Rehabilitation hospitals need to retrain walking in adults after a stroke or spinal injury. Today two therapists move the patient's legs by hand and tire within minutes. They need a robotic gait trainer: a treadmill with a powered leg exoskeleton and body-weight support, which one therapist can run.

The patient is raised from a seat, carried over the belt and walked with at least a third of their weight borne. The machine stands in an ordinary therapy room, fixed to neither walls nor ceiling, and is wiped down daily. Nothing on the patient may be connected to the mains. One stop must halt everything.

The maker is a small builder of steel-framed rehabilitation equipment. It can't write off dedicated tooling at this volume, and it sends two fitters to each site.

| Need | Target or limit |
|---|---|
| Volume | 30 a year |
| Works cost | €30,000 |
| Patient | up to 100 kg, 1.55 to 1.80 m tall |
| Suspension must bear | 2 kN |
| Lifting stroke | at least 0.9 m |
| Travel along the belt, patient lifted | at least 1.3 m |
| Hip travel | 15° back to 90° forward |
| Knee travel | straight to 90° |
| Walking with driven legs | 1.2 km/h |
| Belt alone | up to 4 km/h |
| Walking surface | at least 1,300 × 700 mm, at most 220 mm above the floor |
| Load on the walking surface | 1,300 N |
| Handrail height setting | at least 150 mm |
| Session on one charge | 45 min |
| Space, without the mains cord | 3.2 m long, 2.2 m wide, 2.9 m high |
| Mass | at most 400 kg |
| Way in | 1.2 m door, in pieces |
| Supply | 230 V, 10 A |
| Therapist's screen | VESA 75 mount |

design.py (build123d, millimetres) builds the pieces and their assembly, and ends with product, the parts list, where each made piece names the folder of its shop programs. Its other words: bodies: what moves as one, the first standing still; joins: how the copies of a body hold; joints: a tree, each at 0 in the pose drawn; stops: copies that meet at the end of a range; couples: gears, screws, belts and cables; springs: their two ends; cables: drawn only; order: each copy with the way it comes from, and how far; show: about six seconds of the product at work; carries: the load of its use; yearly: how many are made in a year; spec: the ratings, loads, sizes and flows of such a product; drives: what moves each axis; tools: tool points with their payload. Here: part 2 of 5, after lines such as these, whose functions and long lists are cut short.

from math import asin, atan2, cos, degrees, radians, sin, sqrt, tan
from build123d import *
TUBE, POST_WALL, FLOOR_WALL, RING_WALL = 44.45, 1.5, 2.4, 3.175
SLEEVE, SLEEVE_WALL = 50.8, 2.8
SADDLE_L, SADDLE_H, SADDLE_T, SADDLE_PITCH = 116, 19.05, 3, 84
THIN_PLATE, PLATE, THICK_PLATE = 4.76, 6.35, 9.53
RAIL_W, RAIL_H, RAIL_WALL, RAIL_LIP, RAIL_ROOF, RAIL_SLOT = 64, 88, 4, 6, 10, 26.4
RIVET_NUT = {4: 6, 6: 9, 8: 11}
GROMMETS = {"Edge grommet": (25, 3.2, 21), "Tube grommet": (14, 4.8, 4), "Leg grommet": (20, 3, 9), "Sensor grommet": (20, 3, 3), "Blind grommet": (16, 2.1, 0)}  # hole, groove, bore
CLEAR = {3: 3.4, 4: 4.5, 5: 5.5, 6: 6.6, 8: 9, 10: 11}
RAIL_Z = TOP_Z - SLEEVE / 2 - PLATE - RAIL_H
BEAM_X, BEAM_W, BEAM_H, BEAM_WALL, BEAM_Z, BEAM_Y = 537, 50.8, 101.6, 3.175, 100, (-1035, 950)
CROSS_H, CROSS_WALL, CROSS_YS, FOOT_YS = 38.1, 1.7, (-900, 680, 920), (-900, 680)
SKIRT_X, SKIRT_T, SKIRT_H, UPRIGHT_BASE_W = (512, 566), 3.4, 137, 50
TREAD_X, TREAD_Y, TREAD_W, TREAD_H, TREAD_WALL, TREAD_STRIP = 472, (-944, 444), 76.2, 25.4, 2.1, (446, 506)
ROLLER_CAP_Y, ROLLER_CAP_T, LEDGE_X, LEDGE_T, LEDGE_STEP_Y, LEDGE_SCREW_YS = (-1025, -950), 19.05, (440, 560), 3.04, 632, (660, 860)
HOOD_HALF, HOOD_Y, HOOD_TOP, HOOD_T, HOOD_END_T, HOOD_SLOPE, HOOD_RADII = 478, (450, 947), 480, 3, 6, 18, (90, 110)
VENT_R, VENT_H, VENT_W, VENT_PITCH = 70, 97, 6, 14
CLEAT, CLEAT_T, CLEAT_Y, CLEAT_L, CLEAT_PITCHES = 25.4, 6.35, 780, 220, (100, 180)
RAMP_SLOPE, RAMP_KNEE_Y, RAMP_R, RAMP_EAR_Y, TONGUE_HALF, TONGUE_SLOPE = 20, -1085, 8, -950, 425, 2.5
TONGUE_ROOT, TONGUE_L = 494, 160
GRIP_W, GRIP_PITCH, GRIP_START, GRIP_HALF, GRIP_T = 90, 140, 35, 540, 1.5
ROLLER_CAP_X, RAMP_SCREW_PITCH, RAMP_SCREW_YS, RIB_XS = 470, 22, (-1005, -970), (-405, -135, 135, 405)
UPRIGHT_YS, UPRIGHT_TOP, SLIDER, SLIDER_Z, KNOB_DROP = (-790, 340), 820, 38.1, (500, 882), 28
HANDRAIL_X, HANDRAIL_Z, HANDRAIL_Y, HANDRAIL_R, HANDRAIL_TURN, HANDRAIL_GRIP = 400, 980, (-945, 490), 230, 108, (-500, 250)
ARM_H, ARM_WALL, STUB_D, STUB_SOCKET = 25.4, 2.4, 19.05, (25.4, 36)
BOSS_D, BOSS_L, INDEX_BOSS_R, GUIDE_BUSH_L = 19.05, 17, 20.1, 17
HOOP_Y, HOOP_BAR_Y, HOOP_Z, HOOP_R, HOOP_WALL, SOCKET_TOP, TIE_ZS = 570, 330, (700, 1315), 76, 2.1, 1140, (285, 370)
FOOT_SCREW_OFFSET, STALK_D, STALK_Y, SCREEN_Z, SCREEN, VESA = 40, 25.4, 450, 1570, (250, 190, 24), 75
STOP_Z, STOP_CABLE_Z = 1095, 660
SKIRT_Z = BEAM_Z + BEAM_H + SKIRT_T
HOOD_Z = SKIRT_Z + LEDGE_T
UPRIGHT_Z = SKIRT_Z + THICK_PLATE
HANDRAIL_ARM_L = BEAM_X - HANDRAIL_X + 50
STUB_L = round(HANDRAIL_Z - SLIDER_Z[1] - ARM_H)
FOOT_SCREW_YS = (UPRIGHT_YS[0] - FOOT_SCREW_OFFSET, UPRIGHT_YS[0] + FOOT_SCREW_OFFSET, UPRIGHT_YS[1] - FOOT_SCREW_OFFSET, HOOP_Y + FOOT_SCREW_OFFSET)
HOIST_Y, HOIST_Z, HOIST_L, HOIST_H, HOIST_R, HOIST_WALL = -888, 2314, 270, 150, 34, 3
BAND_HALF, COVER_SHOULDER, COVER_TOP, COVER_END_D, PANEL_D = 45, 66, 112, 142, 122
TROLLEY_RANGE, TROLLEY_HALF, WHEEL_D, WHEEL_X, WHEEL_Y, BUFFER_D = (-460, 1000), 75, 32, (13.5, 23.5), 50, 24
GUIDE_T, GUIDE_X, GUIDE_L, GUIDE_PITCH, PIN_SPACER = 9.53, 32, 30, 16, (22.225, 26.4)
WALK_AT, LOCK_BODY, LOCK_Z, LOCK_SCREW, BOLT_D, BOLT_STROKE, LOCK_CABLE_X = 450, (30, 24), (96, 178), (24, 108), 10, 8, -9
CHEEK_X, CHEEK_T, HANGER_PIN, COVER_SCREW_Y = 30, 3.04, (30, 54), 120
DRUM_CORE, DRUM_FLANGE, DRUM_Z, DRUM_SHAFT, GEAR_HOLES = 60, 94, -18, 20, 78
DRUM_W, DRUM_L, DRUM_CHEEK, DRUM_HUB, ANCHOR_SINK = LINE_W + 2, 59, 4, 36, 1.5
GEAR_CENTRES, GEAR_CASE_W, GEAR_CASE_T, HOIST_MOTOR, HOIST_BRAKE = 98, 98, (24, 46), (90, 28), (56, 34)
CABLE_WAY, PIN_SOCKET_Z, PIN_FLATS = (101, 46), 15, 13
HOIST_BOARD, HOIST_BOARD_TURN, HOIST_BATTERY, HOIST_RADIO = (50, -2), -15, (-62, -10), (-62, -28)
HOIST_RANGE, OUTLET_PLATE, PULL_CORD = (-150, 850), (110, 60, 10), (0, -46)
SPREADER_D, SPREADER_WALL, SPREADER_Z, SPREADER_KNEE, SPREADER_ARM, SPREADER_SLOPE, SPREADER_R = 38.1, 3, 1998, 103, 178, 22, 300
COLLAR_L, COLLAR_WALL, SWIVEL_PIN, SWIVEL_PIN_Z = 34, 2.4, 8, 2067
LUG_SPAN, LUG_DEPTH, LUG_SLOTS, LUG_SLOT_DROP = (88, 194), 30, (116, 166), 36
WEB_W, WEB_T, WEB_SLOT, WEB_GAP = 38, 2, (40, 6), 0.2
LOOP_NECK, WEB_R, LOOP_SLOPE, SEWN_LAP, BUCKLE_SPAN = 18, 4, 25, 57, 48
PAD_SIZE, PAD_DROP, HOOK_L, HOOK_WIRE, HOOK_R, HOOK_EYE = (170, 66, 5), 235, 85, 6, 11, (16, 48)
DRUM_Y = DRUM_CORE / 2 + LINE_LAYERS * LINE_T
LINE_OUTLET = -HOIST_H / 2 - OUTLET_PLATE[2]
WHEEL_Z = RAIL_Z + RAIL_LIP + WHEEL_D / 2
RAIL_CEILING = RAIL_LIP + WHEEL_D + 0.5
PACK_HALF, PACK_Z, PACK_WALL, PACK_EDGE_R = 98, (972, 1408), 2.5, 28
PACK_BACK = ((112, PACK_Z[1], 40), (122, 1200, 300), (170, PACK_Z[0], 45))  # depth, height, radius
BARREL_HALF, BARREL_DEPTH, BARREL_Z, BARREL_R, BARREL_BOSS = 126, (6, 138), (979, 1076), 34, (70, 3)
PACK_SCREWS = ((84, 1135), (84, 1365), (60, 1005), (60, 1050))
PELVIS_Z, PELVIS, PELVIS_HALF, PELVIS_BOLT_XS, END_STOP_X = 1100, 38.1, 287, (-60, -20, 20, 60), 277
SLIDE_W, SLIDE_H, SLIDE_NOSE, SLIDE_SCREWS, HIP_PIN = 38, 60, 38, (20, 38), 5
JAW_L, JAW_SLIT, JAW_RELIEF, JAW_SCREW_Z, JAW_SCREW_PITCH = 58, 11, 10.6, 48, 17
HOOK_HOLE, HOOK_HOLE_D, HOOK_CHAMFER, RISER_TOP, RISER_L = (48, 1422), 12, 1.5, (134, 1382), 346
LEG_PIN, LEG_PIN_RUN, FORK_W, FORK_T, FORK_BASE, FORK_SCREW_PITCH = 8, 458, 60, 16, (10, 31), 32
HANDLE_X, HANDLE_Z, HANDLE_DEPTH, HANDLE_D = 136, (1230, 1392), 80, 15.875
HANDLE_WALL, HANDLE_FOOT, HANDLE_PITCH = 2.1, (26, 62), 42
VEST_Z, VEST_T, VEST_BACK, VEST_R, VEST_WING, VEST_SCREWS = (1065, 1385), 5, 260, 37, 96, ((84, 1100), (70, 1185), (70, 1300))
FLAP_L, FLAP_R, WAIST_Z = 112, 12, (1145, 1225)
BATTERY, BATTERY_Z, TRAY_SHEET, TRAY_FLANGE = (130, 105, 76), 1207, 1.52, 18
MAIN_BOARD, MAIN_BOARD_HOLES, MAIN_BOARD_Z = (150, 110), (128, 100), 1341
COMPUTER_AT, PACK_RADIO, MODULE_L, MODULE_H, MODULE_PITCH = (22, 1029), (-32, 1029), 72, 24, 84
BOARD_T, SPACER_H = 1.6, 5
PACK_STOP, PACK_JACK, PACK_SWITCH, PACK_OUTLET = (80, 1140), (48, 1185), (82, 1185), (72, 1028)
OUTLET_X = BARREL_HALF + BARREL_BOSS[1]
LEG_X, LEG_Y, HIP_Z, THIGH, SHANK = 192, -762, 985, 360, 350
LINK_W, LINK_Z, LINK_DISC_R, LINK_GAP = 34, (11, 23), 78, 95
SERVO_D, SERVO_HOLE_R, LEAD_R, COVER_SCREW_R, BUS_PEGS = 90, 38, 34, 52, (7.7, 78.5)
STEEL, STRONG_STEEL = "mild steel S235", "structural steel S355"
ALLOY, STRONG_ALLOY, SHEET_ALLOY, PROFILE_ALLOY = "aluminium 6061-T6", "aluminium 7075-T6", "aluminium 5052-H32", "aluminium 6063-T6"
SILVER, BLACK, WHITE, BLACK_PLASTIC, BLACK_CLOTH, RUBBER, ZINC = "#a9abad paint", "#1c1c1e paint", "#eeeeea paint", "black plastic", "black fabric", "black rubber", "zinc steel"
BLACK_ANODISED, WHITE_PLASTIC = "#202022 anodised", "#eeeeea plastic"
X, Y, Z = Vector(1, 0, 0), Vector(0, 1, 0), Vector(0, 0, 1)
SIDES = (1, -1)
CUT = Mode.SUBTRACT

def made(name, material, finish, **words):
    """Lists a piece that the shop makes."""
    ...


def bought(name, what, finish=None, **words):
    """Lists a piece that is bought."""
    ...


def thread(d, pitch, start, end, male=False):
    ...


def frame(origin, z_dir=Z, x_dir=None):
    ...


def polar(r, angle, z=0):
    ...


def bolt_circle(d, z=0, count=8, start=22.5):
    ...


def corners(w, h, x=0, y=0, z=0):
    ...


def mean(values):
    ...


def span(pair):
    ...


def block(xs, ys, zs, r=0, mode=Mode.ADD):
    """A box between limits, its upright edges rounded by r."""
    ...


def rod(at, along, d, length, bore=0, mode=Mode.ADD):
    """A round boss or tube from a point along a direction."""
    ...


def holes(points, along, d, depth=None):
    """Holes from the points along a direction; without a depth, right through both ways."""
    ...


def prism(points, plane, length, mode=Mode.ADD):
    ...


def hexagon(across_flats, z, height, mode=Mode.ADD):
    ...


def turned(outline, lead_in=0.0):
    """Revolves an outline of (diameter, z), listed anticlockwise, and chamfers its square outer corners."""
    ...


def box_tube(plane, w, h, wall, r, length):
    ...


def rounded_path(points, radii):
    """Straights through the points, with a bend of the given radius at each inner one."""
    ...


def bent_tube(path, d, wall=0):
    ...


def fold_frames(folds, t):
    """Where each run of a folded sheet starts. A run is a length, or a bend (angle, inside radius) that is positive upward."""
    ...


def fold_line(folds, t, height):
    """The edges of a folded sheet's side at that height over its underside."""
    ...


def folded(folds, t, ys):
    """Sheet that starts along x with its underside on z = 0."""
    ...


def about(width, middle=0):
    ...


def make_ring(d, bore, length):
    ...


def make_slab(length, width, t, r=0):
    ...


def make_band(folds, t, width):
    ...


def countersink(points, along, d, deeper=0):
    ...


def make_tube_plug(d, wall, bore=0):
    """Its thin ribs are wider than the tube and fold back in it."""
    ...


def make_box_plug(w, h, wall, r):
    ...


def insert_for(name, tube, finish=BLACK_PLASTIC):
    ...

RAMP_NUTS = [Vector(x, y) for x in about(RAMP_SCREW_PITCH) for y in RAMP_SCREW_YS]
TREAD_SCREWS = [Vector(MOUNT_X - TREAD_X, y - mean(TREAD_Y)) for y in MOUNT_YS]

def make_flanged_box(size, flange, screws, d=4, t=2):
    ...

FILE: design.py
@made("Tread", PROFILE_ALLOY, SILVER)
def make_tread():
    """A box tube on the deck's edge, held by the deck's own screws; the left one is turned end for end."""
    with BuildPart() as tread:
        box_tube(Plane.XZ.offset(-span(TREAD_Y) / 2), TREAD_W, TREAD_H, TREAD_WALL, 4, span(TREAD_Y))
        holes(TREAD_SCREWS, -Z, CLEAR[8], TREAD_H)
        holes(TREAD_SCREWS, Z, GROMMETS["Blind grommet"][0], TREAD_H)
    return tread.part


@insert_for("Tread plug", "76.2 x 25.4")
def make_tread_plug():
    return make_box_plug(TREAD_W, TREAD_H, TREAD_WALL, 4)


@made("Tread strip", "rubber", RUBBER)
def make_tread_strip():
    with BuildPart() as strip:
        block([x - TREAD_X for x in TREAD_STRIP], about(span(TREAD_Y) - 8), (0, GRIP_T), 3)
        holes(TREAD_SCREWS, Z, GROMMETS["Blind grommet"][0] + 6)
    return strip.part


CLEAT_X = HOOD_HALF - HOOD_END_T
CLEAT_SCREW_X = CLEAT_X - 15


@made("Hood ledge", SHEET_ALLOY, SILVER)
def make_hood_ledge():
    """It carries the hood and covers the front roller's end, clear of the upright's base; the left one is turned over."""
    (inner, outer), rear, notch = LEDGE_X, HOOD_Y[0] - HOOD_T, SKIRT_X[0] - 2
    with BuildPart() as ledge:
        with BuildSketch() as plan:
            Polygon((inner, rear), (notch, rear), (notch, LEDGE_STEP_Y), (outer, LEDGE_STEP_Y), (outer, BEAM_Y[1]), (inner, BEAM_Y[1]), align=None)
            fillet(plan.vertices(), 3)
        extrude(amount=LEDGE_T / 2, both=True)
        holes([(BEAM_X, y, 0) for y in LEDGE_SCREW_YS], Z, CLEAR[6])
        holes([(CLEAT_SCREW_X, y, 0) for y in about(CLEAT_PITCHES[0], CLEAT_Y)], Z, RIVET_NUT[6])
    return ledge.part


def hood_folds():
    """From the rear lip, 15 below the ledges, over the top and down to the front."""
    (rear_r, front_r), slope = HOOD_RADII, radians(HOOD_SLOPE)
    rise = HOOD_TOP - HOOD_T - HOOD_Z - rear_r
    top = (span(HOOD_Y) - rear_r * (1 + sin(slope)) - front_r * (1 - sin(slope))) / cos(slope)
    fall = rise + (rear_r - front_r) * cos(slope) - top * sin(slope)
    return [rise + 15, (-90 - HOOD_SLOPE, rear_r), top, (HOOD_SLOPE - 90, front_r), fall]


HOOD_PLACE = frame((0, HOOD_Y[0], HOOD_Z - 15), -Y, Z)


@made("Hood", "ABS", BLACK_PLASTIC)
def make_hood():
    with BuildPart() as hood:
        folded(hood_folds(), HOOD_T, about(2 * HOOD_HALF))
        for s in SIDES:
            block((0, 15), about(2 * (HOOD_HALF - LEDGE_X[0] + 2), s * HOOD_HALF), about(20), mode=CUT)
    return hood.part


@made("Hood end", "ABS", BLACK_PLASTIC)
def make_hood_end():
    """Drawn with x along the treadmill and y up."""
    rim = [edge.moved(frame((0, 0, 0), X, Y).inverse() * HOOD_PLACE) for edge in fold_line(hood_folds(), HOOD_T, 0)][1:]
    heel = Vector(HOOD_Y[0], HOOD_Z)
    with BuildPart() as end:
        with BuildSketch():
            with BuildLine():
                add(rim)
                Polyline(rim[-1] @ 1, heel, rim[0] @ 0)
            make_face()
            for y in range(VENT_PITCH - VENT_R, VENT_R, VENT_PITCH):  # a round field of vents
                with Locations((CLEAT_Y + y, HOOD_Z + VENT_H)):
                    SlotOverall(round(2 * sqrt(VENT_R ** 2 - y ** 2)), VENT_W, rotation=90, mode=CUT)
        extrude(amount=HOOD_END_T)
        holes([(y, HOOD_Z + 15, 0) for y in about(CLEAT_PITCHES[1], CLEAT_Y)], Z, CLEAR[6])
    return end.part


@made("Hood cleat", PROFILE_ALLOY, "aluminium")
def make_hood_cleat():
    with BuildPart() as cleat:
        prism([(0, 0), (CLEAT, 0), (CLEAT, CLEAT_T), (CLEAT_T, CLEAT_T), (CLEAT_T, CLEAT), (0, CLEAT)], Plane.YZ.offset(-CLEAT_L / 2), CLEAT_L)
        holes([(x, CLEAT_X - CLEAT_SCREW_X, 0) for x in about(CLEAT_PITCHES[0])], Z, CLEAR[6])
        holes([(x, 0, 15) for x in about(CLEAT_PITCHES[1])], Y, 5)
    return cleat.part


RAMP_L = (SKIRT_Z - RAMP_R * (1 - cos(radians(RAMP_SLOPE)))) / sin(radians(RAMP_SLOPE))
RAMP_TOE_Y = RAMP_KNEE_Y - RAMP_R * sin(radians(RAMP_SLOPE)) - RAMP_L * cos(radians(RAMP_SLOPE))
RAMP_PLACE = Pos(0, RAMP_TOE_Y, 0) * Rot(0, 0, 90) * Rot(0, -RAMP_SLOPE, 0)
EAR_FOLDS = [RAMP_L, (-RAMP_SLOPE, RAMP_R), RAMP_EAR_Y - RAMP_KNEE_Y]
TONGUE_FOLDS = [TONGUE_ROOT, (TONGUE_SLOPE - RAMP_SLOPE, RAMP_R), TONGUE_L]
RAMP_SCREWS = [p + Vector(s * BEAM_X, 0, SKIRT_Z + THIN_PLATE) for s in SIDES for p in RAMP_NUTS]
ROLLER_CAP_SCREWS = [Vector(s * ROLLER_CAP_X, y, SKIRT_Z + THIN_PLATE) for s in SIDES for y in RAMP_SCREW_YS]


@made("Ramp", SHEET_ALLOY, SILVER)
def make_ramp():
    """Two ears lie on the skirts; the tongue between them ends flush with the belt and 3 from it, too close for a finger."""
    with BuildPart() as ramp:
        block((0, TONGUE_ROOT - 8), about(2 * SKIRT_X[1]), (0, THIN_PLATE))
        folded(TONGUE_FOLDS, THIN_PLATE, about(2 * TONGUE_HALF))
        for s in SIDES:
            folded(EAR_FOLDS, THIN_PLATE, sorted((s * (TONGUE_HALF + 7), s * SKIRT_X[1])))
        holes([(RAMP_PLACE.inverse() * Pos(p)).position for p in RAMP_SCREWS + ROLLER_CAP_SCREWS], (sin(radians(RAMP_SLOPE)), 0, cos(radians(RAMP_SLOPE))), 7.5)
    return ramp.part


@made("Ramp rib", SHEET_ALLOY, SILVER)
def make_ramp_rib():
    """It stands on the floor, and its nose reaches over the gantry's floor tube to carry the tongue."""
    start, heel = 30, 470
    _, root, bend, tip = fold_frames(TONGUE_FOLDS, THIN_PLATE)
    under = [(RAMP_PLACE * place).position for place in (tip * Pos(-25, 0, 0), bend, root, Pos(start, 0, 0))]
    top = [Vector(p.Y - RAMP_TOE_Y, p.Z) for p in under]
    with BuildPart() as rib:
        prism([(top[-1].X, 0), (heel, 0), top[0] - Y * 45, *top], Plane.XY, THIN_PLATE)
    return rib.part


@made("Roller cap", "acetal (POM)", BLACK_PLASTIC)
def make_roller_cap():
    """Under an ear of the ramp, it carries on the tread and keeps fingers from the rear roller's end."""
    with BuildPart() as cap:
        block(about(2 * (ROLLER_CAP_X - TONGUE_HALF - 9)), ROLLER_CAP_Y, (-ROLLER_CAP_T, 0), 4)
        holes([Y * y for y in RAMP_SCREW_YS], Z, 6)
    return cap.part


@made("Ramp strip", "rubber", RUBBER)
def make_ramp_strip():
    return make_slab(GRIP_W, 2 * GRIP_HALF, GRIP_T, 3)


@made("Tongue strip", "rubber", RUBBER)
def make_tongue_strip():
    return make_slab(GRIP_W, 2 * TONGUE_HALF - 20, GRIP_T, 3)


def make_upright_foot(screw_ys, hole_ys):
    with BuildPart() as foot:
        block(about(UPRIGHT_BASE_W), (screw_ys[0] - 18, screw_ys[1] + 18), (0, THICK_PLATE), 10)
        holes([Y * y for y in screw_ys], Z, CLEAR[10])  # the bolts are tightened with the sliders in place
        holes([Y * y for y in hole_ys], Z, 20)
    return foot.part


@made("Rear upright base", STEEL, SILVER)
def make_rear_upright_base():
    return make_upright_foot(FOOT_SCREW_YS[:2], UPRIGHT_YS[:1])


@made("Front upright base", STEEL, SILVER)
def make_front_upright_base():
    return make_upright_foot(FOOT_SCREW_YS[2:], (UPRIGHT_YS[1], HOOP_Y))


@made("Upright", STEEL, SILVER)
def make_upright():
    with BuildPart() as upright:
        rod(Z * UPRIGHT_Z, Z, TUBE, UPRIGHT_TOP - UPRIGHT_Z, TUBE - 2 * HOOP_WALL)
        holes([Z * (UPRIGHT_TOP - KNOB_DROP)], -Y, BOSS_D, TUBE)
    return upright.part


@made("Hoop socket", STEEL, SILVER)
def make_hoop_socket():
    with BuildPart() as socket:
        rod(Z * UPRIGHT_Z, Z, TUBE, SOCKET_TOP - UPRIGHT_Z, TUBE - 2 * HOOP_WALL)
        holes([Z * (SOCKET_TOP - KNOB_DROP)], -Y, BOSS_D, TUBE)
        holes([Z * STOP_CABLE_Z], -Y, GROMMETS["Tube grommet"][0], TUBE)
    return socket.part


@bought("Guide bush", "friction guide bush for telescopic tube 44.5 x 2.1 on 38.1, with collar", "#a9abad plastic", material="TPU", grams=12)
def make_guide_bush():
    """It takes up the 2 mm between the tubes, and grips the inner one so that it doesn't drop when its pin is drawn."""
    bore, outside = SLIDER - 0.2, TUBE - 2 * HOOP_WALL + 0.1
    with BuildPart() as bush:
        turned([(bore, -GUIDE_BUSH_L), (outside, -GUIDE_BUSH_L), (outside, 0), (TUBE + 4, 0), (TUBE + 4, 12), (TUBE, 14), (bore, 14)])
    return bush.part


@made("Upright tie", STEEL, SILVER)
def make_upright_tie():
    return make_slab(HOOP_Y - UPRIGHT_YS[1] - TUBE, 30, PLATE)


def make_weld_boss():
    """It stands in a hole in a tube's wall, and is tapped M12 after welding."""
    return make_ring(BOSS_D, 12, BOSS_L)


made("Index boss", STEEL, SILVER, folder="weld_boss")
made("Spreader boss", STEEL, BLACK, folder="weld_boss")


@bought("Index pin", "sprung index plunger M12, pin 8, with rest position, knob and nylon patch", BLACK_PLASTIC, grams=45, threads=[thread(12, 1.75, (0, 0, 0), (0, 0, -16), True)])
def make_index_pin():
    with BuildPart() as pin:
        turned([(0, -24), (7.9, -24), (7.9, -16), (12, -16), (12, 0), (14, 0), (14, 9), (25, 13), (25, 21), (19, 24), (0, 24)])
        hexagon(17, 0, 6)
    return pin.part


@made("Handrail slider", STEEL, SILVER)
def make_handrail_slider():
    with BuildPart() as slider:
        rod(Z * SLIDER_Z[0], Z, SLIDER, span(SLIDER_Z), SLIDER - 2 * HOOP_WALL)
        holes([Z * (UPRIGHT_TOP - KNOB_DROP - 40 * k) for k in range(-1, 5)], -Y, 8.5, TUBE)
    return slider.part


@made("Handrail arm", STEEL, SILVER)
def make_handrail_arm():
    with BuildPart() as arm:
        box_tube(Plane.YZ.offset(-HANDRAIL_ARM_L / 2), BEAM_W, ARM_H, ARM_WALL, 4, HANDRAIL_ARM_L)
    return arm.part


@made("Handrail stub", STEEL, SILVER)
def make_handrail_stub():
    with BuildPart() as stub:
        rod((0, 0, 0), Z, STUB_D, STUB_L)
        holes([Z * (STUB_SOCKET[1] / 2)], X, 6)
    return stub.part


@made("Stub socket", STEEL, SILVER)
def make_stub_socket():
    d, length = STUB_SOCKET
    with BuildPart() as socket:
        rod((0, 0, 0), Z, d, length, d - 2 * SLEEVE_WALL)
        holes([Z * (length / 2)], X, CLEAR[6], d)
    return socket.part


@bought("Rail knob", "knurled knob 20 with stud M6 x 16", BLACK_PLASTIC, grams=9, threads=[thread(6, 1, (0, 0, 0), Z * -16, True)])
def make_rail_knob():
    with BuildPart() as knob:
        turned([(0, -16), (6, -16), (6, 0), (12, 0), (12, 7), (20, 9), (20, 17), (16, 19), (0, 19)])
    return knob.part


def handrail_path():
    setback, turn = HANDRAIL_R * tan(radians(HANDRAIL_TURN / 2)), radians(HANDRAIL_TURN)
    corner = Y * (HANDRAIL_Y[0] - setback)
    return rounded_path([Y * HANDRAIL_Y[1], corner, corner - Vector(0, cos(turn), sin(turn)) * (setback + 70)], [HANDRAIL_R])


@made("Handrail", STEEL, "#c4c5c4 paint")
def make_handrail():
    with BuildPart() as rail:
        bent_tube(handrail_path(), TUBE, POST_WALL)
        holes([Y * y for y in UPRIGHT_YS], -Z, STUB_D, TUBE)
    return rail.part


@bought("Handrail grip", "foam grip tape, wound 44 x 3 x 750", "#33383d rubber", material="foam", grams=60)
def make_handrail_grip():
    return make_ring(TUBE + 6, TUBE, span(HANDRAIL_GRIP))


@insert_for("Arm plug", "50.8 x 25.4", "#a9abad plastic")
def make_arm_plug():
    return make_box_plug(BEAM_W, ARM_H, ARM_WALL, 4)


@insert_for("Stalk plug", "25.4 with cable hole")
def make_stalk_plug():
    return make_tube_plug(STALK_D, CROSS_WALL, 10)


@insert_for("Handrail plug", "44.5", "#a9abad plastic")
def make_handrail_plug():
    return make_tube_plug(TUBE, POST_WALL)


def hoop_path():
    half = [(BEAM_X, HOOP_Y, HOOP_Z[0]), (BEAM_X, HOOP_Y, HOOP_Z[1]), (BEAM_X, HOOP_BAR_Y, HOOP_Z[1])]
    return rounded_path(half + [(-x, y, z) for x, y, z in half[::-1]], [HOOP_R] * 4)


STALK_SCREW_YS = about(52, STALK_Y)
STALK_Z = HOOP_Z[1] + SLIDER / 2 + SADDLE_T
STALK_L = round(SCREEN_Z + 25 - STALK_Z)


@made("Front hoop", STEEL, SILVER)
def make_front_hoop():
    with BuildPart() as hoop:
        bent_tube(hoop_path(), SLIDER, HOOP_WALL)
        holes([(s * BEAM_X, HOOP_Y, SOCKET_TOP - KNOB_DROP - 50 * k) for s in SIDES for k in range(4)], -Y, 8.5, TUBE)
        holes([(BEAM_X, y, HOOP_Z[1]) for y in STALK_SCREW_YS], Z, RIVET_NUT[6], TUBE)
        holes([(BEAM_X, STALK_Y, HOOP_Z[1])], Z, 14, TUBE)
    return hoop.part


@bought("Hoop grip", "foam grip tape, wound 38 x 3 x 800", RUBBER, material="foam", grams=55)
def make_hoop_grip():
    return make_ring(SLIDER + 6, SLIDER, 800)


@made("Stalk saddle", STEEL, SILVER)
def make_stalk_saddle():
    with BuildPart() as saddle:
        block(about(76), about(TUBE), (0, SADDLE_H))
        block(about(76), about(TUBE - 2 * SADDLE_T), (SADDLE_T, SADDLE_H), mode=CUT)
        holes([X * (y - STALK_Y) for y in STALK_SCREW_YS], Z, CLEAR[6])
        holes([(0, 0, 0)], Z, 14)
    return saddle.part


@made("Screen stalk", STEEL, SILVER)
def make_screen_stalk():
    return make_ring(STALK_D, STALK_D - 2 * CROSS_WALL, STALK_L)


@made("Screen plate", STEEL, SILVER)
def make_screen_plate():
    with BuildPart() as plate:
        block(about(95), about(95), (0, CHEEK_T), 8)
        holes(corners(VESA, VESA), Z, CLEAR[4])  # VESA 75
    return plate.part


SCREEN_UNIT = "10 inch touch panel computer 24 V 15 W with radio link, VESA 75"


@bought("Screen", SCREEN_UNIT, WHITE_PLASTIC, grams=900, threads=[thread(4, 0.7, p, p + Z * 8) for p in corners(VESA, VESA)])
def make_screen():
    with BuildPart() as screen:
        block(about(SCREEN[0]), about(SCREEN[1]), (0, SCREEN[2]), 10)
        block(about(210), about(135), (SCREEN[2] - 1, SCREEN[2]), mode=CUT)
        holes(corners(VESA, VESA), Z, 4, 9)
    return screen.part


@bought("Screen glass", SCREEN_UNIT, "#9fd0f2 plastic", grams=100)
def make_screen_glass():
    return make_slab(210, 135, 1)


STOP_UNIT = "emergency stop station, two NC contacts, with tube clamp"


@bought("Stop station", STOP_UNIT, WHITE_PLASTIC, grams=200)
def make_stop_station():
    with BuildPart() as station:
        block((TUBE / 2 + 1, 62), about(64), about(68), 6)
        rod(Z * -32, Z, TUBE + 8, 24, TUBE)
        block((-6, 18), (-TUBE, 0), (-32, 0), mode=CUT)
        holes([X * 62], -X, 22, 20)
    return station.part


@bought("Stop button", STOP_UNIT, "#c8281e plastic", grams=30)
def make_stop_button():
    with BuildPart() as button:
        turned([(0, -20), (22, -20), (22, 10), (40, 10), (40, 17), (28, 22), (0, 22)])
    return button.part


@bought("Belt remote", "corded treadmill hand control with stop and reset keys and tube clip", WHITE_PLASTIC, grams=120)
def make_belt_remote():
    with BuildPart() as remote:
        block(about(26), (TUBE / 2 + 1, 85), (-110, 0), 8)
        rod(Z * -24, Z, TUBE + 6, 20, TUBE)
        block(about(BOSS_D + 3), (-TUBE, 0), (-24, 0), mode=CUT)
    return remote.part


# ======== Hoist. Plates and covers are drawn with x along the rail and y up.

AXLE_Z = WHEEL_Z - HOIST_Z
HANGER_PINS = [Vector(s * HANGER_PIN[0], HANGER_PIN[1]) for s in SIDES]
COVER_SCREWS = [X * (s * COVER_SCREW_Y) for s in SIDES]
GUIDE_SCREWS = [Vector(x, RAIL_Z - HOIST_Z - 10) for x in about(GUIDE_PITCH)]
GUIDE_BOLTS = [p + X * (s * GUIDE_X) for s in SIDES for p in GUIDE_SCREWS]
LOCK_SCREWS = [Vector(s * LOCK_SCREW[0], LOCK_SCREW[1]) for s in SIDES]
BOLT_TIP = Y * (RAIL_Z + RAIL_CEILING - HOIST_Z)
DRUM_CENTRE = Vector(DRUM_Y, DRUM_Z)
CHEEK_OUT = CHEEK_X + CHEEK_T
SERVO_HOLES = bolt_circle(2 * SERVO_HOLE_R, count=3, start=0)
HOIST_BOARD_PLACE = Pos(*HOIST_BOARD, -CHEEK_OUT) * Rot(180, 0, HOIST_BOARD_TURN)
HOIST_BATTERY_SCREWS = [Y * y for y in about(104)]
HOIST_RADIO_SCREWS = [Vector(HOIST_RADIO) + X * x for x in about(MODULE_PITCH)]


@made("Trolley plate", STEEL, ZINC)
def make_trolley_plate():
    with BuildPart() as plate:
        block(about(2 * TROLLEY_HALF), about(28, AXLE_Z), (0, PLATE), 4)
        block(about(96), (HANGER_PIN[1] - 16, AXLE_Z), (0, PLATE), 8)
        holes([(s * WHEEL_Y, AXLE_Z, 0) for s in SIDES], Z, 14)
        holes(HANGER_PINS, Z, 16)
        block(about(LOCK_BODY[0] + 0.4), (LOCK_Z[0] - 1, LOCK_Z[1] + 5), (0, PLATE), 1, CUT)  # the notch takes the lock's thrust
        holes(LOCK_SCREWS, Z, 5)
        holes(GUIDE_BOLTS, Z, CLEAR[4])
    return plate.part


@made("Trolley guide", "acetal (POM)", WHITE_PLASTIC)
def make_trolley_guide():
    """Keeps the trolley in the middle of the rail's slot."""
    with BuildPart() as guide:
        block(about(GUIDE_L), (GUIDE_SCREWS[0].Y - 9, RAIL_Z - HOIST_Z + RAIL_LIP), (0, GUIDE_T), 3)
        holes(GUIDE_SCREWS, Z, CLEAR[4], GUIDE_T)
    return guide.part


LOCK = "solenoid bolt 24 V 10 W, spring-applied, stroke 8, 3 kN across, with polyamide tip, safety position switch and hand release"
BOLT_L, ARMATURE = 56, (16, 24)


@bought("Trolley lock", LOCK, ZINC, grams=260)
def make_trolley_lock():
    with BuildPart() as lock:
        block(about(LOCK_BODY[0]), LOCK_Z, about(LOCK_BODY[1]), 2)
        block(about(2 * LOCK_SCREW[0] + 16), about(20, LOCK_SCREW[1]), (PLATE / 2, PLATE / 2 + 3), 3)
        holes(LOCK_SCREWS, Z, CLEAR[5])
        holes([BOLT_TIP], -Y, BOLT_D + 0.1, BOLT_L)
        holes([BOLT_TIP - Y * BOLT_L], Y, ARMATURE[0] + 0.1, ARMATURE[1] + BOLT_STROKE)
    return lock.part


@bought("Trolley bolt", LOCK, "steel", grams=55)
def make_trolley_bolt():
    """Its tip rides under the rail's web until the spring shoots it into the hole; only the coil or the hand release draws it out."""
    d, length = ARMATURE
    with BuildPart() as bolt:
        turned([(0, -BOLT_L), (d, -BOLT_L), (d, length - BOLT_L), (BOLT_D, length - BOLT_L), (BOLT_D, -2), (BOLT_D - 3, 0), (0, 0)])
    return bolt.part


@made("Trolley axle", "steel C45", "blackened steel")
def make_trolley_axle():
    inner, outer = WHEEL_X
    half = [(14.05, inner), (11.98, inner), (11.98, outer + 0.1), (9, outer + 0.1), (9, outer + 1.4), (11.98, outer + 1.4), (11.98, outer + 3.5), (0, outer + 3.5)]
    with BuildPart() as axle:
        turned([(d, -z) for d, z in half[::-1]] + half)
        chamfer([e for e in axle.edges().filter_by(GeomType.CIRCLE) if e.radius > 7 or abs(e.arc_center.Z) > outer + 3], 0.4)
    return axle.part


@bought("Trolley wheel", "polyamide track roller 32 x 10 on a sealed ball bearing, bore 12", WHITE_PLASTIC, grams=30)
def make_trolley_wheel():
    with BuildPart() as wheel:
        turned([(12, 0), (WHEEL_D, 0), (WHEEL_D, span(WHEEL_X)), (12, span(WHEEL_X))], 0.3)
    return wheel.part


@bought("Wheel clip", "DIN6799 9")
def make_wheel_clip():
    with BuildPart() as clip:
        rod((0, 0, 0), Z, 18.5, 1.1, 9)
        block((0, 10), about(7.6), (0, 1.1), mode=CUT)
    return clip.part


PIN_HALF = CHEEK_OUT - 0.24


def flatted_end(at, d, flats, zs, mode=Mode.ADD):
    with BuildSketch(Plane.XY.offset(zs[0]), mode=Mode.PRIVATE) as section, Locations(at):
        Circle(d / 2)
        Rectangle(flats, 2 * d, mode=Mode.INTERSECT)
    extrude(section.sketch, span(zs), mode=mode)


@bought("Load pin", "load pin 16 x 66, 2 kN, with 3.3 V amplifier and side socket, both ends with two flats and tapped M8", "stainless steel", grams=85, threads=[thread(8, 1.25, Z * (s * PIN_HALF), Z * (s * (PIN_HALF - 16))) for s in SIDES])
def make_load_pin():
    """Its ends sit in the cheeks, where their flats keep the measuring axis upright; the screws only hold the cheeks on."""
    with BuildPart() as pin:
        rod(Z * -CHEEK_X, Z, 15.95, 2 * CHEEK_X)
        flatted_end((0, 0), 15.95, PIN_FLATS, about(2 * PIN_HALF))
        for s in SIDES:
            holes([Z * (s * PIN_HALF)], Z * -s, 8, 17)
    return pin.part


@bought("Pin washer", "wide washer DIN 9021 M8", ZINC, material=STEEL, grams=6)
def make_pin_washer():
    return make_ring(24, 8.4, 2)


@made("Pin spacer", ALLOY, "aluminium")
def make_pin_spacer():
    d, length = PIN_SPACER
    with BuildPart() as spacer:
        rod((0, 0, 0), Z, d, length, d - 2 * SLEEVE_WALL)
        holes([Z * (PIN_SOCKET_Z - PLATE / 2)], X, 7, d)  # for the load pin's plug
    return spacer.part


def cheek_plate():
    inset = HOIST_WALL + 1
    block(about(HOIST_L - 2 * inset), about(HOIST_H - 2 * inset), (0, CHEEK_T), HOIST_R - inset)
    holes([DRUM_CENTRE], Z, 23)
    for p in HANGER_PINS:
        flatted_end(p, 16.2, PIN_FLATS + 0.2, (0, CHEEK_T), CUT)
    holes(COVER_SCREWS, Z, 5)
    holes(both([CABLE_WAY]), Z, GROMMETS["Edge grommet"][0])


@made("Hoist cheek", STEEL, ZINC)
def make_hoist_cheek():
    with BuildPart() as cheek:
        cheek_plate()
        holes([(HOIST_BOARD_PLACE * Pos(p)).position for p in SERVO_HOLES], Z, 3)
        holes([p + Vector(HOIST_BATTERY) for p in HOIST_BATTERY_SCREWS], Z, 3)
        holes(HOIST_RADIO_SCREWS, Z, 4)
    return cheek.part


@made("Gear cheek", STEEL, ZINC)
def make_gear_cheek():
    """The gear case lies on its outer face, and the motor reaches through it."""
    with BuildPart() as cheek:
        cheek_plate()
        holes(corners(GEAR_HOLES, GEAR_HOLES, DRUM_Y, DRUM_Z), Z, CLEAR[6])
        holes([DRUM_CENTRE - X * GEAR_CENTRES], Z, HOIST_MOTOR[0] + 2)
    return cheek.part


# 0.46 N m at 2720 rpm, through four spur stages (200:1, 85 % either way), gives 78 N m at 13.6 rpm. They don't lock: the lightest patient, 72 kg with the
# exoskeleton, turns the motor back with 0.1 N m. The brake holds 1.3 N m there, against 0.36 from 2 kN on the line.
GEARMOTOR = ("flat spur gear motor 200:1, back-drivable, brushless 24 V 160 W 75 N m, with 3.3 V Hall sensors and thermistor, absolute multiturn encoder, cam limit switch, "
             "centrifugal lowering governor, and 1.3 N m 0.3 A spring brake with varistor and hand release")
GEAR_SCREWS = corners(GEAR_HOLES, GEAR_HOLES, z=CHEEK_OUT)
BRAKE_SEAT = Vector(-GEAR_CENTRES, 0, CHEEK_OUT + GEAR_CASE_T[0])
RELEASE_TIP = Vector(*PULL_CORD, CHEEK_OUT + GEAR_CASE_T[1] + 6) - DRUM_CENTRE


@bought("Hoist gearmotor", GEARMOTOR, "aluminium", grams=3500, threads=[thread(6, 1, p, p + Z * 12) for p in GEAR_SCREWS])
def make_hoist_gearmotor():
    r, lever = GEAR_CASE_W / 2, Vector(BRAKE_SEAT.X - RELEASE_TIP.X, -RELEASE_TIP.Y)
    with BuildPart() as gear:
        block(about(92), about(92), (CHEEK_OUT, CHEEK_OUT + 14), 8)
        for reach, t in zip((GEAR_CENTRES, 18), GEAR_CASE_T):  # the two fast stages, and the two slow ones
            block((-reach - r, r), about(GEAR_CASE_W), (CHEEK_OUT, CHEEK_OUT + t), r - 1)
        rod((-GEAR_CENTRES, 0, CHEEK_OUT), -Z, *HOIST_MOTOR)
        rod(BRAKE_SEAT, Z, *HOIST_BRAKE)  # on the motor's shaft; the governor is in the case
        rod(RELEASE_TIP, lever, 6, lever.length)
        rod(Z * CHEEK_OUT, Z, 44, 60)  # encoder and limit switch
        holes([Z * CHEEK_OUT], Z, DRUM_SHAFT + 0.1, 40)
        holes([Z * (CHEEK_OUT + 15)], Z, 40.2, 10.1)
        holes(GEAR_SCREWS, Z, 6, 13)
    return gear.part


def key_shape(mode=Mode.ADD):
    block((DRUM_SHAFT / 2 - 3.5, DRUM_SHAFT / 2 + 2.5), about(6), about(45), mode=mode)


@bought("Hoist shaft", GEARMOTOR, "steel", grams=330)
def make_hoist_shaft():
    with BuildPart() as shaft:
        rod(Z * (-CHEEK_OUT - 2), Z, DRUM_SHAFT, 2 * CHEEK_OUT + 41.9)
        rod(Z * (CHEEK_OUT + 15.05), Z, 40, 10)
        key_shape(CUT)
    return shaft.part


@bought("Drum key", "parallel key DIN 6885 B 6 x 6 x 45", "steel", grams=13)
def make_drum_key():
    with BuildPart() as key:
        key_shape()
    return key.part


@made("Drum", ALLOY, "aluminium")
def make_drum():
    half = [(DRUM_CORE, DRUM_W / 2), (DRUM_FLANGE, DRUM_W / 2), (DRUM_FLANGE, DRUM_W / 2 + DRUM_CHEEK), (DRUM_HUB, DRUM_W / 2 + DRUM_CHEEK), (DRUM_HUB, DRUM_L / 2), (DRUM_SHAFT, DRUM_L / 2)]
    with BuildPart() as drum:
        turned([(d, -z) for d, z in half[::-1]] + half)
        chamfer([e for e in drum.edges().filter_by(GeomType.CIRCLE) if abs(e.arc_center.Z) > CHEEK_X - 1], 0.5)
        block((0, DRUM_SHAFT / 2 + 2.8), about(6), about(2 * CHEEK_X), mode=CUT)
        holes([(0, 0, 0)], -X, 8, DRUM_CORE)
        countersink([X * (-DRUM_CORE / 2)], X, 8, ANCHOR_SINK)  # a sunk screw holds the webbing's eyelet under two dead turns
    return drum.part


@bought("Drum bush", "flanged bronze bush 20 x 23 x 5", "bronze", grams=8)
def make_drum_bush():
    with BuildPart() as bush:
        turned([(20.06, -CHEEK_T), (23, -CHEEK_T), (23, 0), (30, 0), (30, 2), (20.06, 2)])
    return bush.part


@bought("Hoist battery", "lithium battery pack 24 V 3 Ah in a hard case, with protection, fuse, thermistor, switch input and keyed plug", "#27508c plastic", grams=480)
def make_hoist_battery():
    return make_flanged_box((68, 88, 40), (40, 116), HOIST_BATTERY_SCREWS, 3)


@made("Hoist band", "PA12", "#2a2a2a paint")
def make_hoist_band():
    with BuildPart() as band:
        box_tube(Plane.XY.offset(-BAND_HALF), HOIST_L, HOIST_H, HOIST_WALL, HOIST_R, 2 * BAND_HALF)
        for p in COVER_SCREWS:
            block(about(19, p.X * 1.025), about(12), about(2 * CHEEK_X))
        holes(COVER_SCREWS, Z, 3.4)
        block(about(97), (0, HOIST_H), about(PLATE + 1), mode=CUT)
        block(about(5), (0, HOIST_H), (LOCK_CABLE_X - 2.5, 0), mode=CUT)
        block(about(OUTLET_PLATE[0]), (LINE_OUTLET, HOIST_WALL - HOIST_H / 2), about(OUTLET_PLATE[1]), 3)
        block(about(18), (-HOIST_H, 0), about(DRUM_W + 2), mode=CUT)
    return band.part


def hoist_cover_body(wall, mode):
    sections = []
    for z, length, height, r in ((BAND_HALF, HOIST_L, HOIST_H, HOIST_R), (COVER_SHOULDER - wall / 2, HOIST_L, HOIST_H, HOIST_R), (COVER_TOP - 1.6 * wall, COVER_END_D + 2 * wall, COVER_END_D, COVER_END_D / 2 - 2)):
        with BuildSketch(Plane.XY.offset(z), mode=Mode.PRIVATE) as section:
            RectangleRounded(length - 2 * wall, height - 2 * wall, r - wall)
        sections.append(section.sketch.face())
    return loft(sections, ruled=True, mode=mode)


@made("Hoist cover", "PA12", WHITE)
def make_hoist_cover():
    with BuildPart() as cover:
        hoist_cover_body(0, Mode.ADD)
        hoist_cover_body(HOIST_WALL, CUT)
        for p in COVER_SCREWS:
            rod(p + Z * CHEEK_OUT, Z, 14, BAND_HALF - CHEEK_OUT)
            block(about(20, p.X * 1.025), about(15), (BAND_HALF, COVER_SHOULDER))
        holes(COVER_SCREWS, Z, 4.6, COVER_TOP)
        holes([p + Z * (CHEEK_OUT + 3) for p in COVER_SCREWS], Z, 9, COVER_TOP)
        holes([Z * (COVER_TOP - 2)], Z, PANEL_D + 0.6, 5)
        holes([Z * COVER_TOP], Z, 30)
        holes([(*PULL_CORD, COVER_TOP)], Z, 5)
    return cover.part


@made("Hoist panel", "ABS", "#2e3032 plastic")
def make_hoist_panel():
    with BuildPart() as panel:
        rod((0, 0, 0), Z, PANEL_D, 2, 12.4)
        holes([(*PULL_CORD, 0)], Z, 5)  # for the emergency lowering cord
    return panel.part


def panel_thread(d):
    return [thread(d, 1, (0, 0, 0), (0, 0, -9), True)]


def make_panel_nut(d):
    with BuildPart() as nut:
        hexagon(d + 3, 0, 3)
        holes([(0, 0, 0)], Z, d)
    return nut.part


for size in (12, 16):
    bought(f"Panel nut M{size}", f"panel nut M{size} x 1", "brass", grams=2, threads=[thread(size, 1, (0, 0, 0), (0, 0, 3))])


@bought("Hoist socket", "panel socket M12 x 1, 8 poles, for hand control or charger", "#c9c9c9 plastic", grams=8, threads=panel_thread(12))
def make_hoist_socket():
    with BuildPart() as socket:
        turned([(0, -10), (12, -10), (12, 0), (17, 0), (15, 8), (0, 8)])
    return socket.part

@bought("Hoist hand control", "hoist hand control on a spiral cord, with up, down, trolley release and latching off keys, and rail clip", WHITE_PLASTIC, grams=90)
def make_hoist_hand_control():
    with BuildPart() as control:
        block(about(16), about(26, -14), (-135, -HANDLE_D / 2 - 1), 7)
        rod(Y * -7, Y, HANDLE_D + 6, 14, HANDLE_D)
    return control.part


# ======== Spreader and straps

SWIVEL = "ball bearing lifting swivel, stainless, 340 kg: flat eye with a locked 8 mm pin for 25 mm webbing, and M12 stud with thread lock"
BOSS_TOP = SPREADER_D / 2 + BOSS_L


@bought("Swivel stud", SWIVEL, "stainless steel", grams=40, threads=[thread(12, 1.75, (0, 0, 0), Z * -14, True)])
def make_swivel_stud():
    with BuildPart() as stud:
        turned([(0, -14), (12, -14), (12, 9), (18, 9), (18, 13), (0, 13)])
        hexagon(19, 0, 5)
    return stud.part


@bought("Swivel eye", SWIVEL, "stainless steel", grams=90)
def make_swivel_eye():
    """The line's sewn loop lies flat on the pin, which is parallel to the drum."""
    height, width = SWIVEL_PIN_Z - SPREADER_Z - BOSS_TOP, DRUM_W + 10
    with BuildPart() as eye:
        with BuildSketch(Plane.YZ), Locations((0, height)):
            Circle(SWIVEL_PIN)
            Rectangle(2 * SWIVEL_PIN, height - 15, align=(Align.CENTER, Align.MAX))
        extrude(amount=width / 2, both=True)
        block(about(DRUM_W), about(2 * SWIVEL_PIN), about(20, height), mode=CUT)
        rod((-width / 2 - 1, 0, height), X, SWIVEL_PIN, width + 2)  # it screws out
        turned([(12.1, 5.1), (24, 5.1), (24, 15), (15, 20), (0, 20), (0, 13.1), (18.1, 13.1), (18.1, 9), (12.1, 9)])
    return eye.part


@made("Spreader collar", STEEL, BLACK)
def make_spreader_collar():
    """With 1.55 of play it passes the spreader's bend, which asks 0.5."""
    with BuildPart() as collar:
        rod((0, 0, 0), Z, TUBE, COLLAR_L, TUBE - 2 * COLLAR_WALL)
        holes([Z * (COLLAR_L / 2)], X, BOSS_D, TUBE)
    return collar.part


def on_spreader(along, below):
    """A point (x, height) by its distance along the spreader's right arm and below that arm's axis."""
    return Vector(SPREADER_KNEE, SPREADER_Z) + polar(along, -SPREADER_SLOPE) + polar(below, -90 - SPREADER_SLOPE)


def spreader_path():
    tip = on_spreader(SPREADER_ARM, 0) - Y * SPREADER_Z
    return rounded_path([(-tip.X, tip.Y), (-SPREADER_KNEE, 0), (SPREADER_KNEE, 0), tip], [SPREADER_R] * 2)


@made("Spreader", STEEL, BLACK)
def make_spreader():
    with BuildPart() as bar:
        bent_tube(spreader_path(), SPREADER_D, SPREADER_WALL)
    return bar.part


@insert_for("Spreader plug", "38.1 with raised rim", "#d0d2d4 plastic")
def make_spreader_plug():
    with BuildPart() as plug:
        add(make_tube_plug(SPREADER_D, SPREADER_WALL))
        rod((0, 0, 0), Z, SPREADER_D, 8, SPREADER_D - 3)
    return plug.part


def strap_loop(side, tail=SEWN_LAP, lean=0, bar=THIN_PLATE):
    """Webbing round a bar that lies over it (side 1) or under it (-1), and back on to itself. lean: how far both layers then bend upward."""
    r = WEB_R + WEB_T + bar
    run = (bar - WEB_GAP - (r + WEB_T + WEB_R) * (1 - cos(radians(LOOP_SLOPE)))) / sin(radians(LOOP_SLOPE))
    return [(180 * side, bar / 2), LOOP_NECK, (side * LOOP_SLOPE - lean, r), run, (-side * LOOP_SLOPE, WEB_R), tail]


VEST_HALF = VEST_BACK / 2 + VEST_R + VEST_T
VEST_DEPTH = VEST_WING + VEST_R + FLAP_R + 2 * VEST_T
STRAP_TOPS = [on_spreader(s, LUG_SLOT_DROP) for s in LUG_SLOTS]
STRAP_RUNS = [top - Vector(end) for top, end in zip(STRAP_TOPS, (HOOK_HOLE, RISER_TOP))]
HOOK_LOOP = strap_loop(-1, bar=HOOK_WIRE)[::-1]
BACK_STRAP_FOLDS = HOOK_LOOP + [STRAP_RUNS[0].length - HOOK_L] + strap_loop(-1)
# The back straps hold the backplate and the shoulder straps the vest's front, so the patient hangs between them; the shoulder straps' buckles trim him upright.
BEND_PAIR = 2 * WEB_R + WEB_T
SHOULDER_RUN = Vector(STRAP_RUNS[1].length - BUCKLE_SPAN - 2 * LOOP_NECK, VEST_DEPTH - THIN_PLATE - BEND_PAIR)
SHOULDER_L = sqrt(SHOULDER_RUN.length ** 2 - BEND_PAIR ** 2)
SHOULDER_LEAN = degrees(atan2(SHOULDER_RUN.Y, SHOULDER_RUN.X) + atan2(BEND_PAIR, SHOULDER_L))
SHOULDER_FOOT = strap_loop(1, 120, -SHOULDER_LEAN)[::-1] + [LOOP_NECK, (-SHOULDER_LEAN, WEB_R)]
SHOULDER_STRAP_FOLDS = SHOULDER_FOOT + [SHOULDER_L, (SHOULDER_LEAN, WEB_R), LOOP_NECK] + strap_loop(-1, lean=SHOULDER_LEAN)


@made("Spreader lug", STEEL, BLACK)
def make_spreader_lug():
    with BuildPart() as lug:
        with BuildSketch():
            with Locations(on_spreader(mean(LUG_SPAN), (SPREADER_D + LUG_DEPTH) / 2) - STRAP_TOPS[0]):
                RectangleRounded(span(LUG_SPAN), LUG_DEPTH, 6, rotation=-SPREADER_SLOPE)
            for top, run in zip(STRAP_TOPS, STRAP_RUNS):
                with Locations(top + run.normalized() * (WEB_SLOT[1] / 2) - STRAP_TOPS[0]):
                    RectangleRounded(*WEB_SLOT, 1, rotation=-degrees(atan2(run.X, run.Y)), mode=CUT)
        extrude(amount=THIN_PLATE)
    return lug.part


HOOK_SPAN = Vector(HOOK_L - HOOK_HOLE_D / 2, 0, -(PLATE + HOOK_WIRE) / 2)


@bought("Snap hook", "stainless wire snap hook 6 x 90 with spring gate and an eye for 38 mm webbing, 7 kN", "stainless steel", material="stainless steel 316", grams=54)
def make_snap_hook():
    """x runs from where it bears in the backplate to the bar of its eye."""
    length, r = HOOK_SPAN.length, HOOK_WIRE / 2
    (depth, width), bend = HOOK_EYE, HOOK_R - r - 0.2
    neck, nose = X * (length - depth), Vector(bend + 12, 0, HOOK_R)
    spine = rounded_path([neck, (length / 2 - 8, 0, -HOOK_R), (bend, 0, -HOOK_R)], [HOOK_R])
    crook = Edge.make_tangent_arc(spine[-1] @ 1, -X, Vector(bend, 0, HOOK_R))
    with BuildPart() as hook:
        eye = [(length, width / 2), (length - depth, width / 2), (length - depth, -width / 2), (length, -width / 2)]
        bent_tube(rounded_path([X * length, *eye, X * length], [5] * 4), HOOK_WIRE)
        bent_tube([*spine, crook, Edge.make_line(crook @ 1, nose)], HOOK_WIRE - 0.04)
        gate = nose - Vector(3, 0, r + 0.5) - neck
        rod(neck, gate, 3, gate.length)
    return hook.part


@made("Back strap", "fabric", BLACK_CLOTH)
def make_back_strap():
    return make_band(BACK_STRAP_FOLDS, WEB_T, WEB_W)


@made("Shoulder strap", "fabric", BLACK_CLOTH)
def make_shoulder_strap():
    return make_band(SHOULDER_STRAP_FOLDS, WEB_T, WEB_W)


@made("Strap pad", "fabric", BLACK_CLOTH)
def make_strap_pad():
    return make_slab(*PAD_SIZE, 16)


# ======== Trunk. Plate and shells are drawn with y up and z rearward from the plate's back.

def both(points):
    return [Vector(s * x, y) for x, y in points for s in SIDES]


MAIN_BOARD_SCREWS = corners(*MAIN_BOARD_HOLES, 0, MAIN_BOARD_Z)
TRAY_SCREW_PITCH = BATTERY[1] + 30
BATTERY_SCREWS = corners(60, TRAY_SCREW_PITCH, 0, BATTERY_Z)
MODULE_SCREWS = [Y * y for y in about(MODULE_PITCH)]
PACK_MODULE_SCREWS = [Vector(at) + p for at in (COMPUTER_AT, PACK_RADIO) for p in MODULE_SCREWS]
UP_RISER = STRAP_RUNS[1].normalized()
FORK_PLACES = [frame((s * RISER_TOP[0], RISER_TOP[1]), Z, Vector(s * UP_RISER.X, UP_RISER.Y)) * Pos(-LEG_PIN_RUN, 0, 0) for s in SIDES]
FORK_HOLES = [Vector(mean(FORK_BASE), y) for y in about(FORK_SCREW_PITCH)]
FORK_SCREWS = [(place * Pos(p)).position for place in FORK_PLACES for p in FORK_HOLES]
HANDLE_SCREWS = both([(HANDLE_X, y) for y in about(HANDLE_PITCH, HANDLE_Z[0])])


@made("Backplate", STRONG_ALLOY, BLACK_ANODISED)
def make_backplate():
    side, ear, top = PACK_HALF, HANDLE_X + 14, HOOK_HOLE[1] + 14
    lug = [tuple((FORK_PLACES[0] * Pos(FORK_BASE[0], -y, 0)).position)[:2] for y in about(FORK_W + 6)]
    half = [*lug, (side, PACK_Z[0]), (side, HANDLE_Z[0] - 46), (ear, HANDLE_Z[0] - 34), (ear, HANDLE_Z[0] + 34), (side, HANDLE_Z[0] + 46)]
    half += [(side, PACK_Z[1] - 10), (HOOK_HOLE[0] + 12, top), (HOOK_HOLE[0] - 12, top), (16, PACK_Z[1])]
    with BuildPart() as plate:
        with BuildSketch() as plan:
            Polygon(*half, *[(-x, y) for x, y in half[::-1]], align=None)
            fillet(plan.vertices(), 12)
            with Locations((0, BATTERY_Z)):
                RectangleRounded(100, 80, 12, mode=CUT)
        extrude(amount=-PLATE)
        holes([(x, PELVIS_Z, 0) for x in PELVIS_BOLT_XS], Z, CLEAR[8])
        holes(both([HOOK_HOLE]), Z, HOOK_HOLE_D)
        chamfer(plate.edges(Select.LAST).filter_by(GeomType.CIRCLE), HOOK_CHAMFER)
        holes(both(VEST_SCREWS), Z, 5)
        holes(MAIN_BOARD_SCREWS, Z, 3)
        holes(BATTERY_SCREWS + PACK_MODULE_SCREWS, Z, 4)
        for points, d in ((both(PACK_SCREWS), 4), (HANDLE_SCREWS + FORK_SCREWS, 6)):
            holes(points, Z, CLEAR[d])
            countersink([p - Z * PLATE for p in points], Z, d)
    return plate.part


@made("Strap fork", ALLOY, BLACK_ANODISED)
def make_strap_fork():
    """Behind the backplate's foot, it holds the round pin on which a leg strap's loop turns; x runs up from that pin."""
    with BuildPart() as fork:
        with BuildSketch() as plan:
            with Locations(X * mean((-LEG_PIN, FORK_BASE[1]))):
                Rectangle(LEG_PIN + FORK_BASE[1], FORK_W)
            Rectangle(2 * FORK_BASE[0], WEB_SLOT[0], mode=CUT)
            fillet(plan.vertices(), 4)
        extrude(amount=FORK_T)
        holes([Z * (FORK_T / 2)], Y, LEG_PIN + 0.1)
        holes(FORK_HOLES, Z, 6)
    return fork.part


@bought("Strap pin", "stainless ball lock pin 8 x 60 with release button", "stainless steel", grams=40)
def make_strap_pin():
    """Drawn out, it frees a leg strap for washing or inspection."""
    with BuildPart() as pin:
        turned([(0, -FORK_W - 8), (LEG_PIN, -FORK_W - 8), (LEG_PIN, 0), (12, 0), (12, 14), (18, 14), (18, 19), (7, 19), (7, 22), (0, 22)], 0.5)
        with Locations(*[(0, s * (LEG_PIN / 2 - 0.9), -FORK_W - 1.4) for s in SIDES]):
            Sphere(1.5)
    return pin.part


def pack_body(wall):
    """The backpack's skin, or with a wall the room in it: a back that sweeps out over a wider barrel."""
    (top_depth, top, top_r), (waist_depth, waist, waist_r), (low_depth, low, low_r) = PACK_BACK
    x = wall - PACK_HALF
    points = [(x, top - wall, -40), (x, top - wall, top_depth - wall), (x, waist, waist_depth - wall), (x, low + wall, low_depth - 1.25 * wall), (x, low + wall, -40)]
    outline = rounded_path(points, (top_r - wall, waist_r + wall, low_r - wall)) + [Edge.make_line(points[-1], points[0])]
    with BuildPart() as barrel:
        block(about(2 * (BARREL_HALF - wall)), (BARREL_Z[0] + wall, BARREL_Z[1] - wall), (BARREL_DEPTH[0] + wall, BARREL_DEPTH[1] - wall))
        fillet(barrel.edges(), BARREL_R - wall)
        rod((wall - OUTLET_X, *PACK_OUTLET[::-1]), X, BARREL_BOSS[0] - 2 * wall, 2 * (OUTLET_X - wall))
    with BuildPart() as pack:
        extrude(Face(Wire(outline)), -2 * x, dir=X)
        fillet([e for e in pack.edges() if abs(e.center().X) > 1 and e.center().Z > -39], PACK_EDGE_R - wall)
        add(barrel.part)
    return pack.part


def make_pack_shell(upper):
    skin, room = pack_body(0), pack_body(PACK_WALL)
    with BuildPart() as shell:
        add(skin)
        add(room, mode=CUT)
        split(bisect_by=Plane.XY)
        split(bisect_by=Plane(origin=Y * (PELVIS_Z + (0.3 if upper else -0.3)), z_dir=Y if upper else -Y))  # in two to fit the printer
        block(about(3 * PACK_HALF), about(PELVIS + 1, PELVIS_Z), (0, PELVIS + 0.5), mode=CUT)
        screws = both(PACK_SCREWS[:2] if upper else PACK_SCREWS[2:])
        for p in screws:
            rod(p, Z, 12, 14)
            block(sorted((p.X, (PACK_HALF - 1) * p.X / abs(p.X))), about(4, p.Y), (0, 7))
        holes(screws, Z, 5, 11)
        if upper:
            holes([(0, PACK_STOP[1], PACK_STOP[0])], -X, 16.4, 2 * PACK_HALF)
            holes([(0, height, depth) for depth, height in (PACK_JACK, PACK_SWITCH)], -X, 12.4, 2 * PACK_HALF)
        else:
            holes([(-2 * PACK_HALF, PACK_OUTLET[1], PACK_OUTLET[0])], X, GROMMETS["Leg grommet"][0], 4 * PACK_HALF)
            for x in range(-40, 41, 10):  # vents underneath
                block(about(3, x), about(20, PACK_Z[0]), (30, 80), mode=CUT)
    return shell.part


made("Upper pack shell", "PA12", BLACK)
made("Lower pack shell", "PA12", BLACK)


@bought("Shell insert", "INSERT M4x8")
def make_shell_insert():
    with BuildPart() as insert:
        rod((0, 0, 0), -Z, 5, 8, 4)
    return insert.part


@bought("Pack stop button", "emergency stop button M16 x 1, two NC contacts", "#c8281e plastic", grams=25, threads=panel_thread(16))
def make_pack_stop_button():
    with BuildPart() as button:
        turned([(0, -26), (16, -26), (16, 0), (20, 0), (20, 9), (29, 9), (29, 16), (20, 20), (0, 20)])
    return button.part


bought("Charge socket", "panel socket M12 x 1, 2 poles, 54.6 V 3 A", BLACK_PLASTIC, grams=8, threads=panel_thread(12))
bought("Power switch", "latching push switch M12 x 1, 60 V 0.1 A", BLACK_PLASTIC, grams=8, threads=panel_thread(12))


@bought("Battery", "lithium battery 48 V 8 Ah of 13 x 2 power cells 21700, 30 A, 60 A peak, in a hard case, with protection, gauge, thermistor, charge lead, switch input and keyed XT60 plug", "#27508c plastic", grams=2100)
def make_battery():
    with BuildPart() as battery:
        block(about(BATTERY[0]), about(BATTERY[1]), (0, BATTERY[2]))
        fillet(battery.edges().filter_by(Axis.X), 4)
        block(about(99.6), about(79.6), (-4, 0), 12)  # its foot, which sits in the backplate's window
    return battery.part


TRAY_R = 2
BATTERY_TRAY_FOLDS = [TRAY_FLANGE, (90, TRAY_R), BATTERY[2] - 2 * TRAY_R - TRAY_SHEET, (-90, TRAY_R)]
BATTERY_TRAY_FOLDS = BATTERY_TRAY_FOLDS + [BATTERY[1] + 0.4 - 2 * TRAY_R] + BATTERY_TRAY_FOLDS[::-1]
BATTERY_TRAY_HALF = TRAY_FLANGE + TRAY_R + TRAY_SHEET + BATTERY[1] / 2 + 0.2


@made("Battery clamp", SHEET_ALLOY, "aluminium")
def make_battery_clamp():
    with BuildPart() as clamp:
        folded(BATTERY_TRAY_FOLDS, TRAY_SHEET, about(84))
        holes(corners(TRAY_SCREW_PITCH, 60, BATTERY_TRAY_HALF), Z, 5, TRAY_SHEET)
    return clamp.part


@bought("Gait computer", "embedded computer module 12 V 5 W with CAN, radio link, inertial sensor and EMG inputs", "aluminium", grams=160)
def make_gait_computer():
    return make_flanged_box((60, MODULE_L, MODULE_H), (40, MODULE_PITCH + 12), MODULE_SCREWS)


@bought("Radio stop", "two-channel safety radio stop transceiver 12 to 24 V, with stop and guard inputs, lock output, two force-guided relays of two 16 A contacts each, and CAN", "#d8b820 plastic", grams=90)
def make_radio_stop():
    return make_flanged_box((40, MODULE_L, MODULE_H), (40, MODULE_PITCH + 12), MODULE_SCREWS)


@made("Main board", "FR4", "green")
def make_main_board():
    with BuildPart() as board:
        block(about(MAIN_BOARD[0]), about(MAIN_BOARD[1]), (0, BOARD_T))
        holes(corners(*MAIN_BOARD_HOLES), Z, 3.2)
    return board.part


@bought("Board spacer", "spacer 6 x 3.2 x 5", "brass", grams=1)
def make_board_spacer():
    return make_ring(6, 3.2, SPACER_H)


def handle_path():
    return rounded_path([(0, 0, PLATE), (0, 0, HANDLE_DEPTH), (0, span(HANDLE_Z), HANDLE_DEPTH)], [32])


@made("Handle", STRONG_STEEL, BLACK)
def make_handle():
    with BuildPart() as handle:
        bent_tube(handle_path(), HANDLE_D, HANDLE_WALL)
    return handle.part


@made("Handle foot", STEEL, BLACK)
def make_handle_foot():
    with BuildPart() as foot:
        block(about(HANDLE_FOOT[0]), about(HANDLE_FOOT[1]), (0, PLATE), 10)
        holes([Y * y for y in about(HANDLE_PITCH)], Z, 6)
    return foot.part


@bought("Handle grip", "rubber grip 16 x 25 x 130, closed end", RUBBER, material="rubber", grams=45)
def make_handle_grip():
    with BuildPart() as grip:
        turned([(HANDLE_D - 0.4, -125), (25, -125), (25, 1), (18, 6), (0, 6), (0, 0), (HANDLE_D - 0.4, 0)])
    return grip.part


SLIDE_X = LEG_X + LINK_Z[1] + SLIDE_W / 2
JAW_SCREWS = [Vector(x, 0, JAW_SCREW_Z) for x in about(JAW_SCREW_PITCH)]


@made("Pelvis beam", ALLOY, BLACK_ANODISED)
def make_pelvis_beam():
    with BuildPart() as beam:
        box_tube(Plane.YZ.offset(-PELVIS_HALF), PELVIS, PELVIS, RING_WALL, 4, 2 * PELVIS_HALF)
        holes([X * x for x in PELVIS_BOLT_XS], Y, CLEAR[8])
        holes([X * (s * END_STOP_X) for s in SIDES], Z, 4, PELVIS)
    return beam.part


@insert_for("Pelvis plug", "38.1 x 38.1")
def make_pelvis_plug():
    return make_box_plug(PELVIS, PELVIS, RING_WALL, 4)
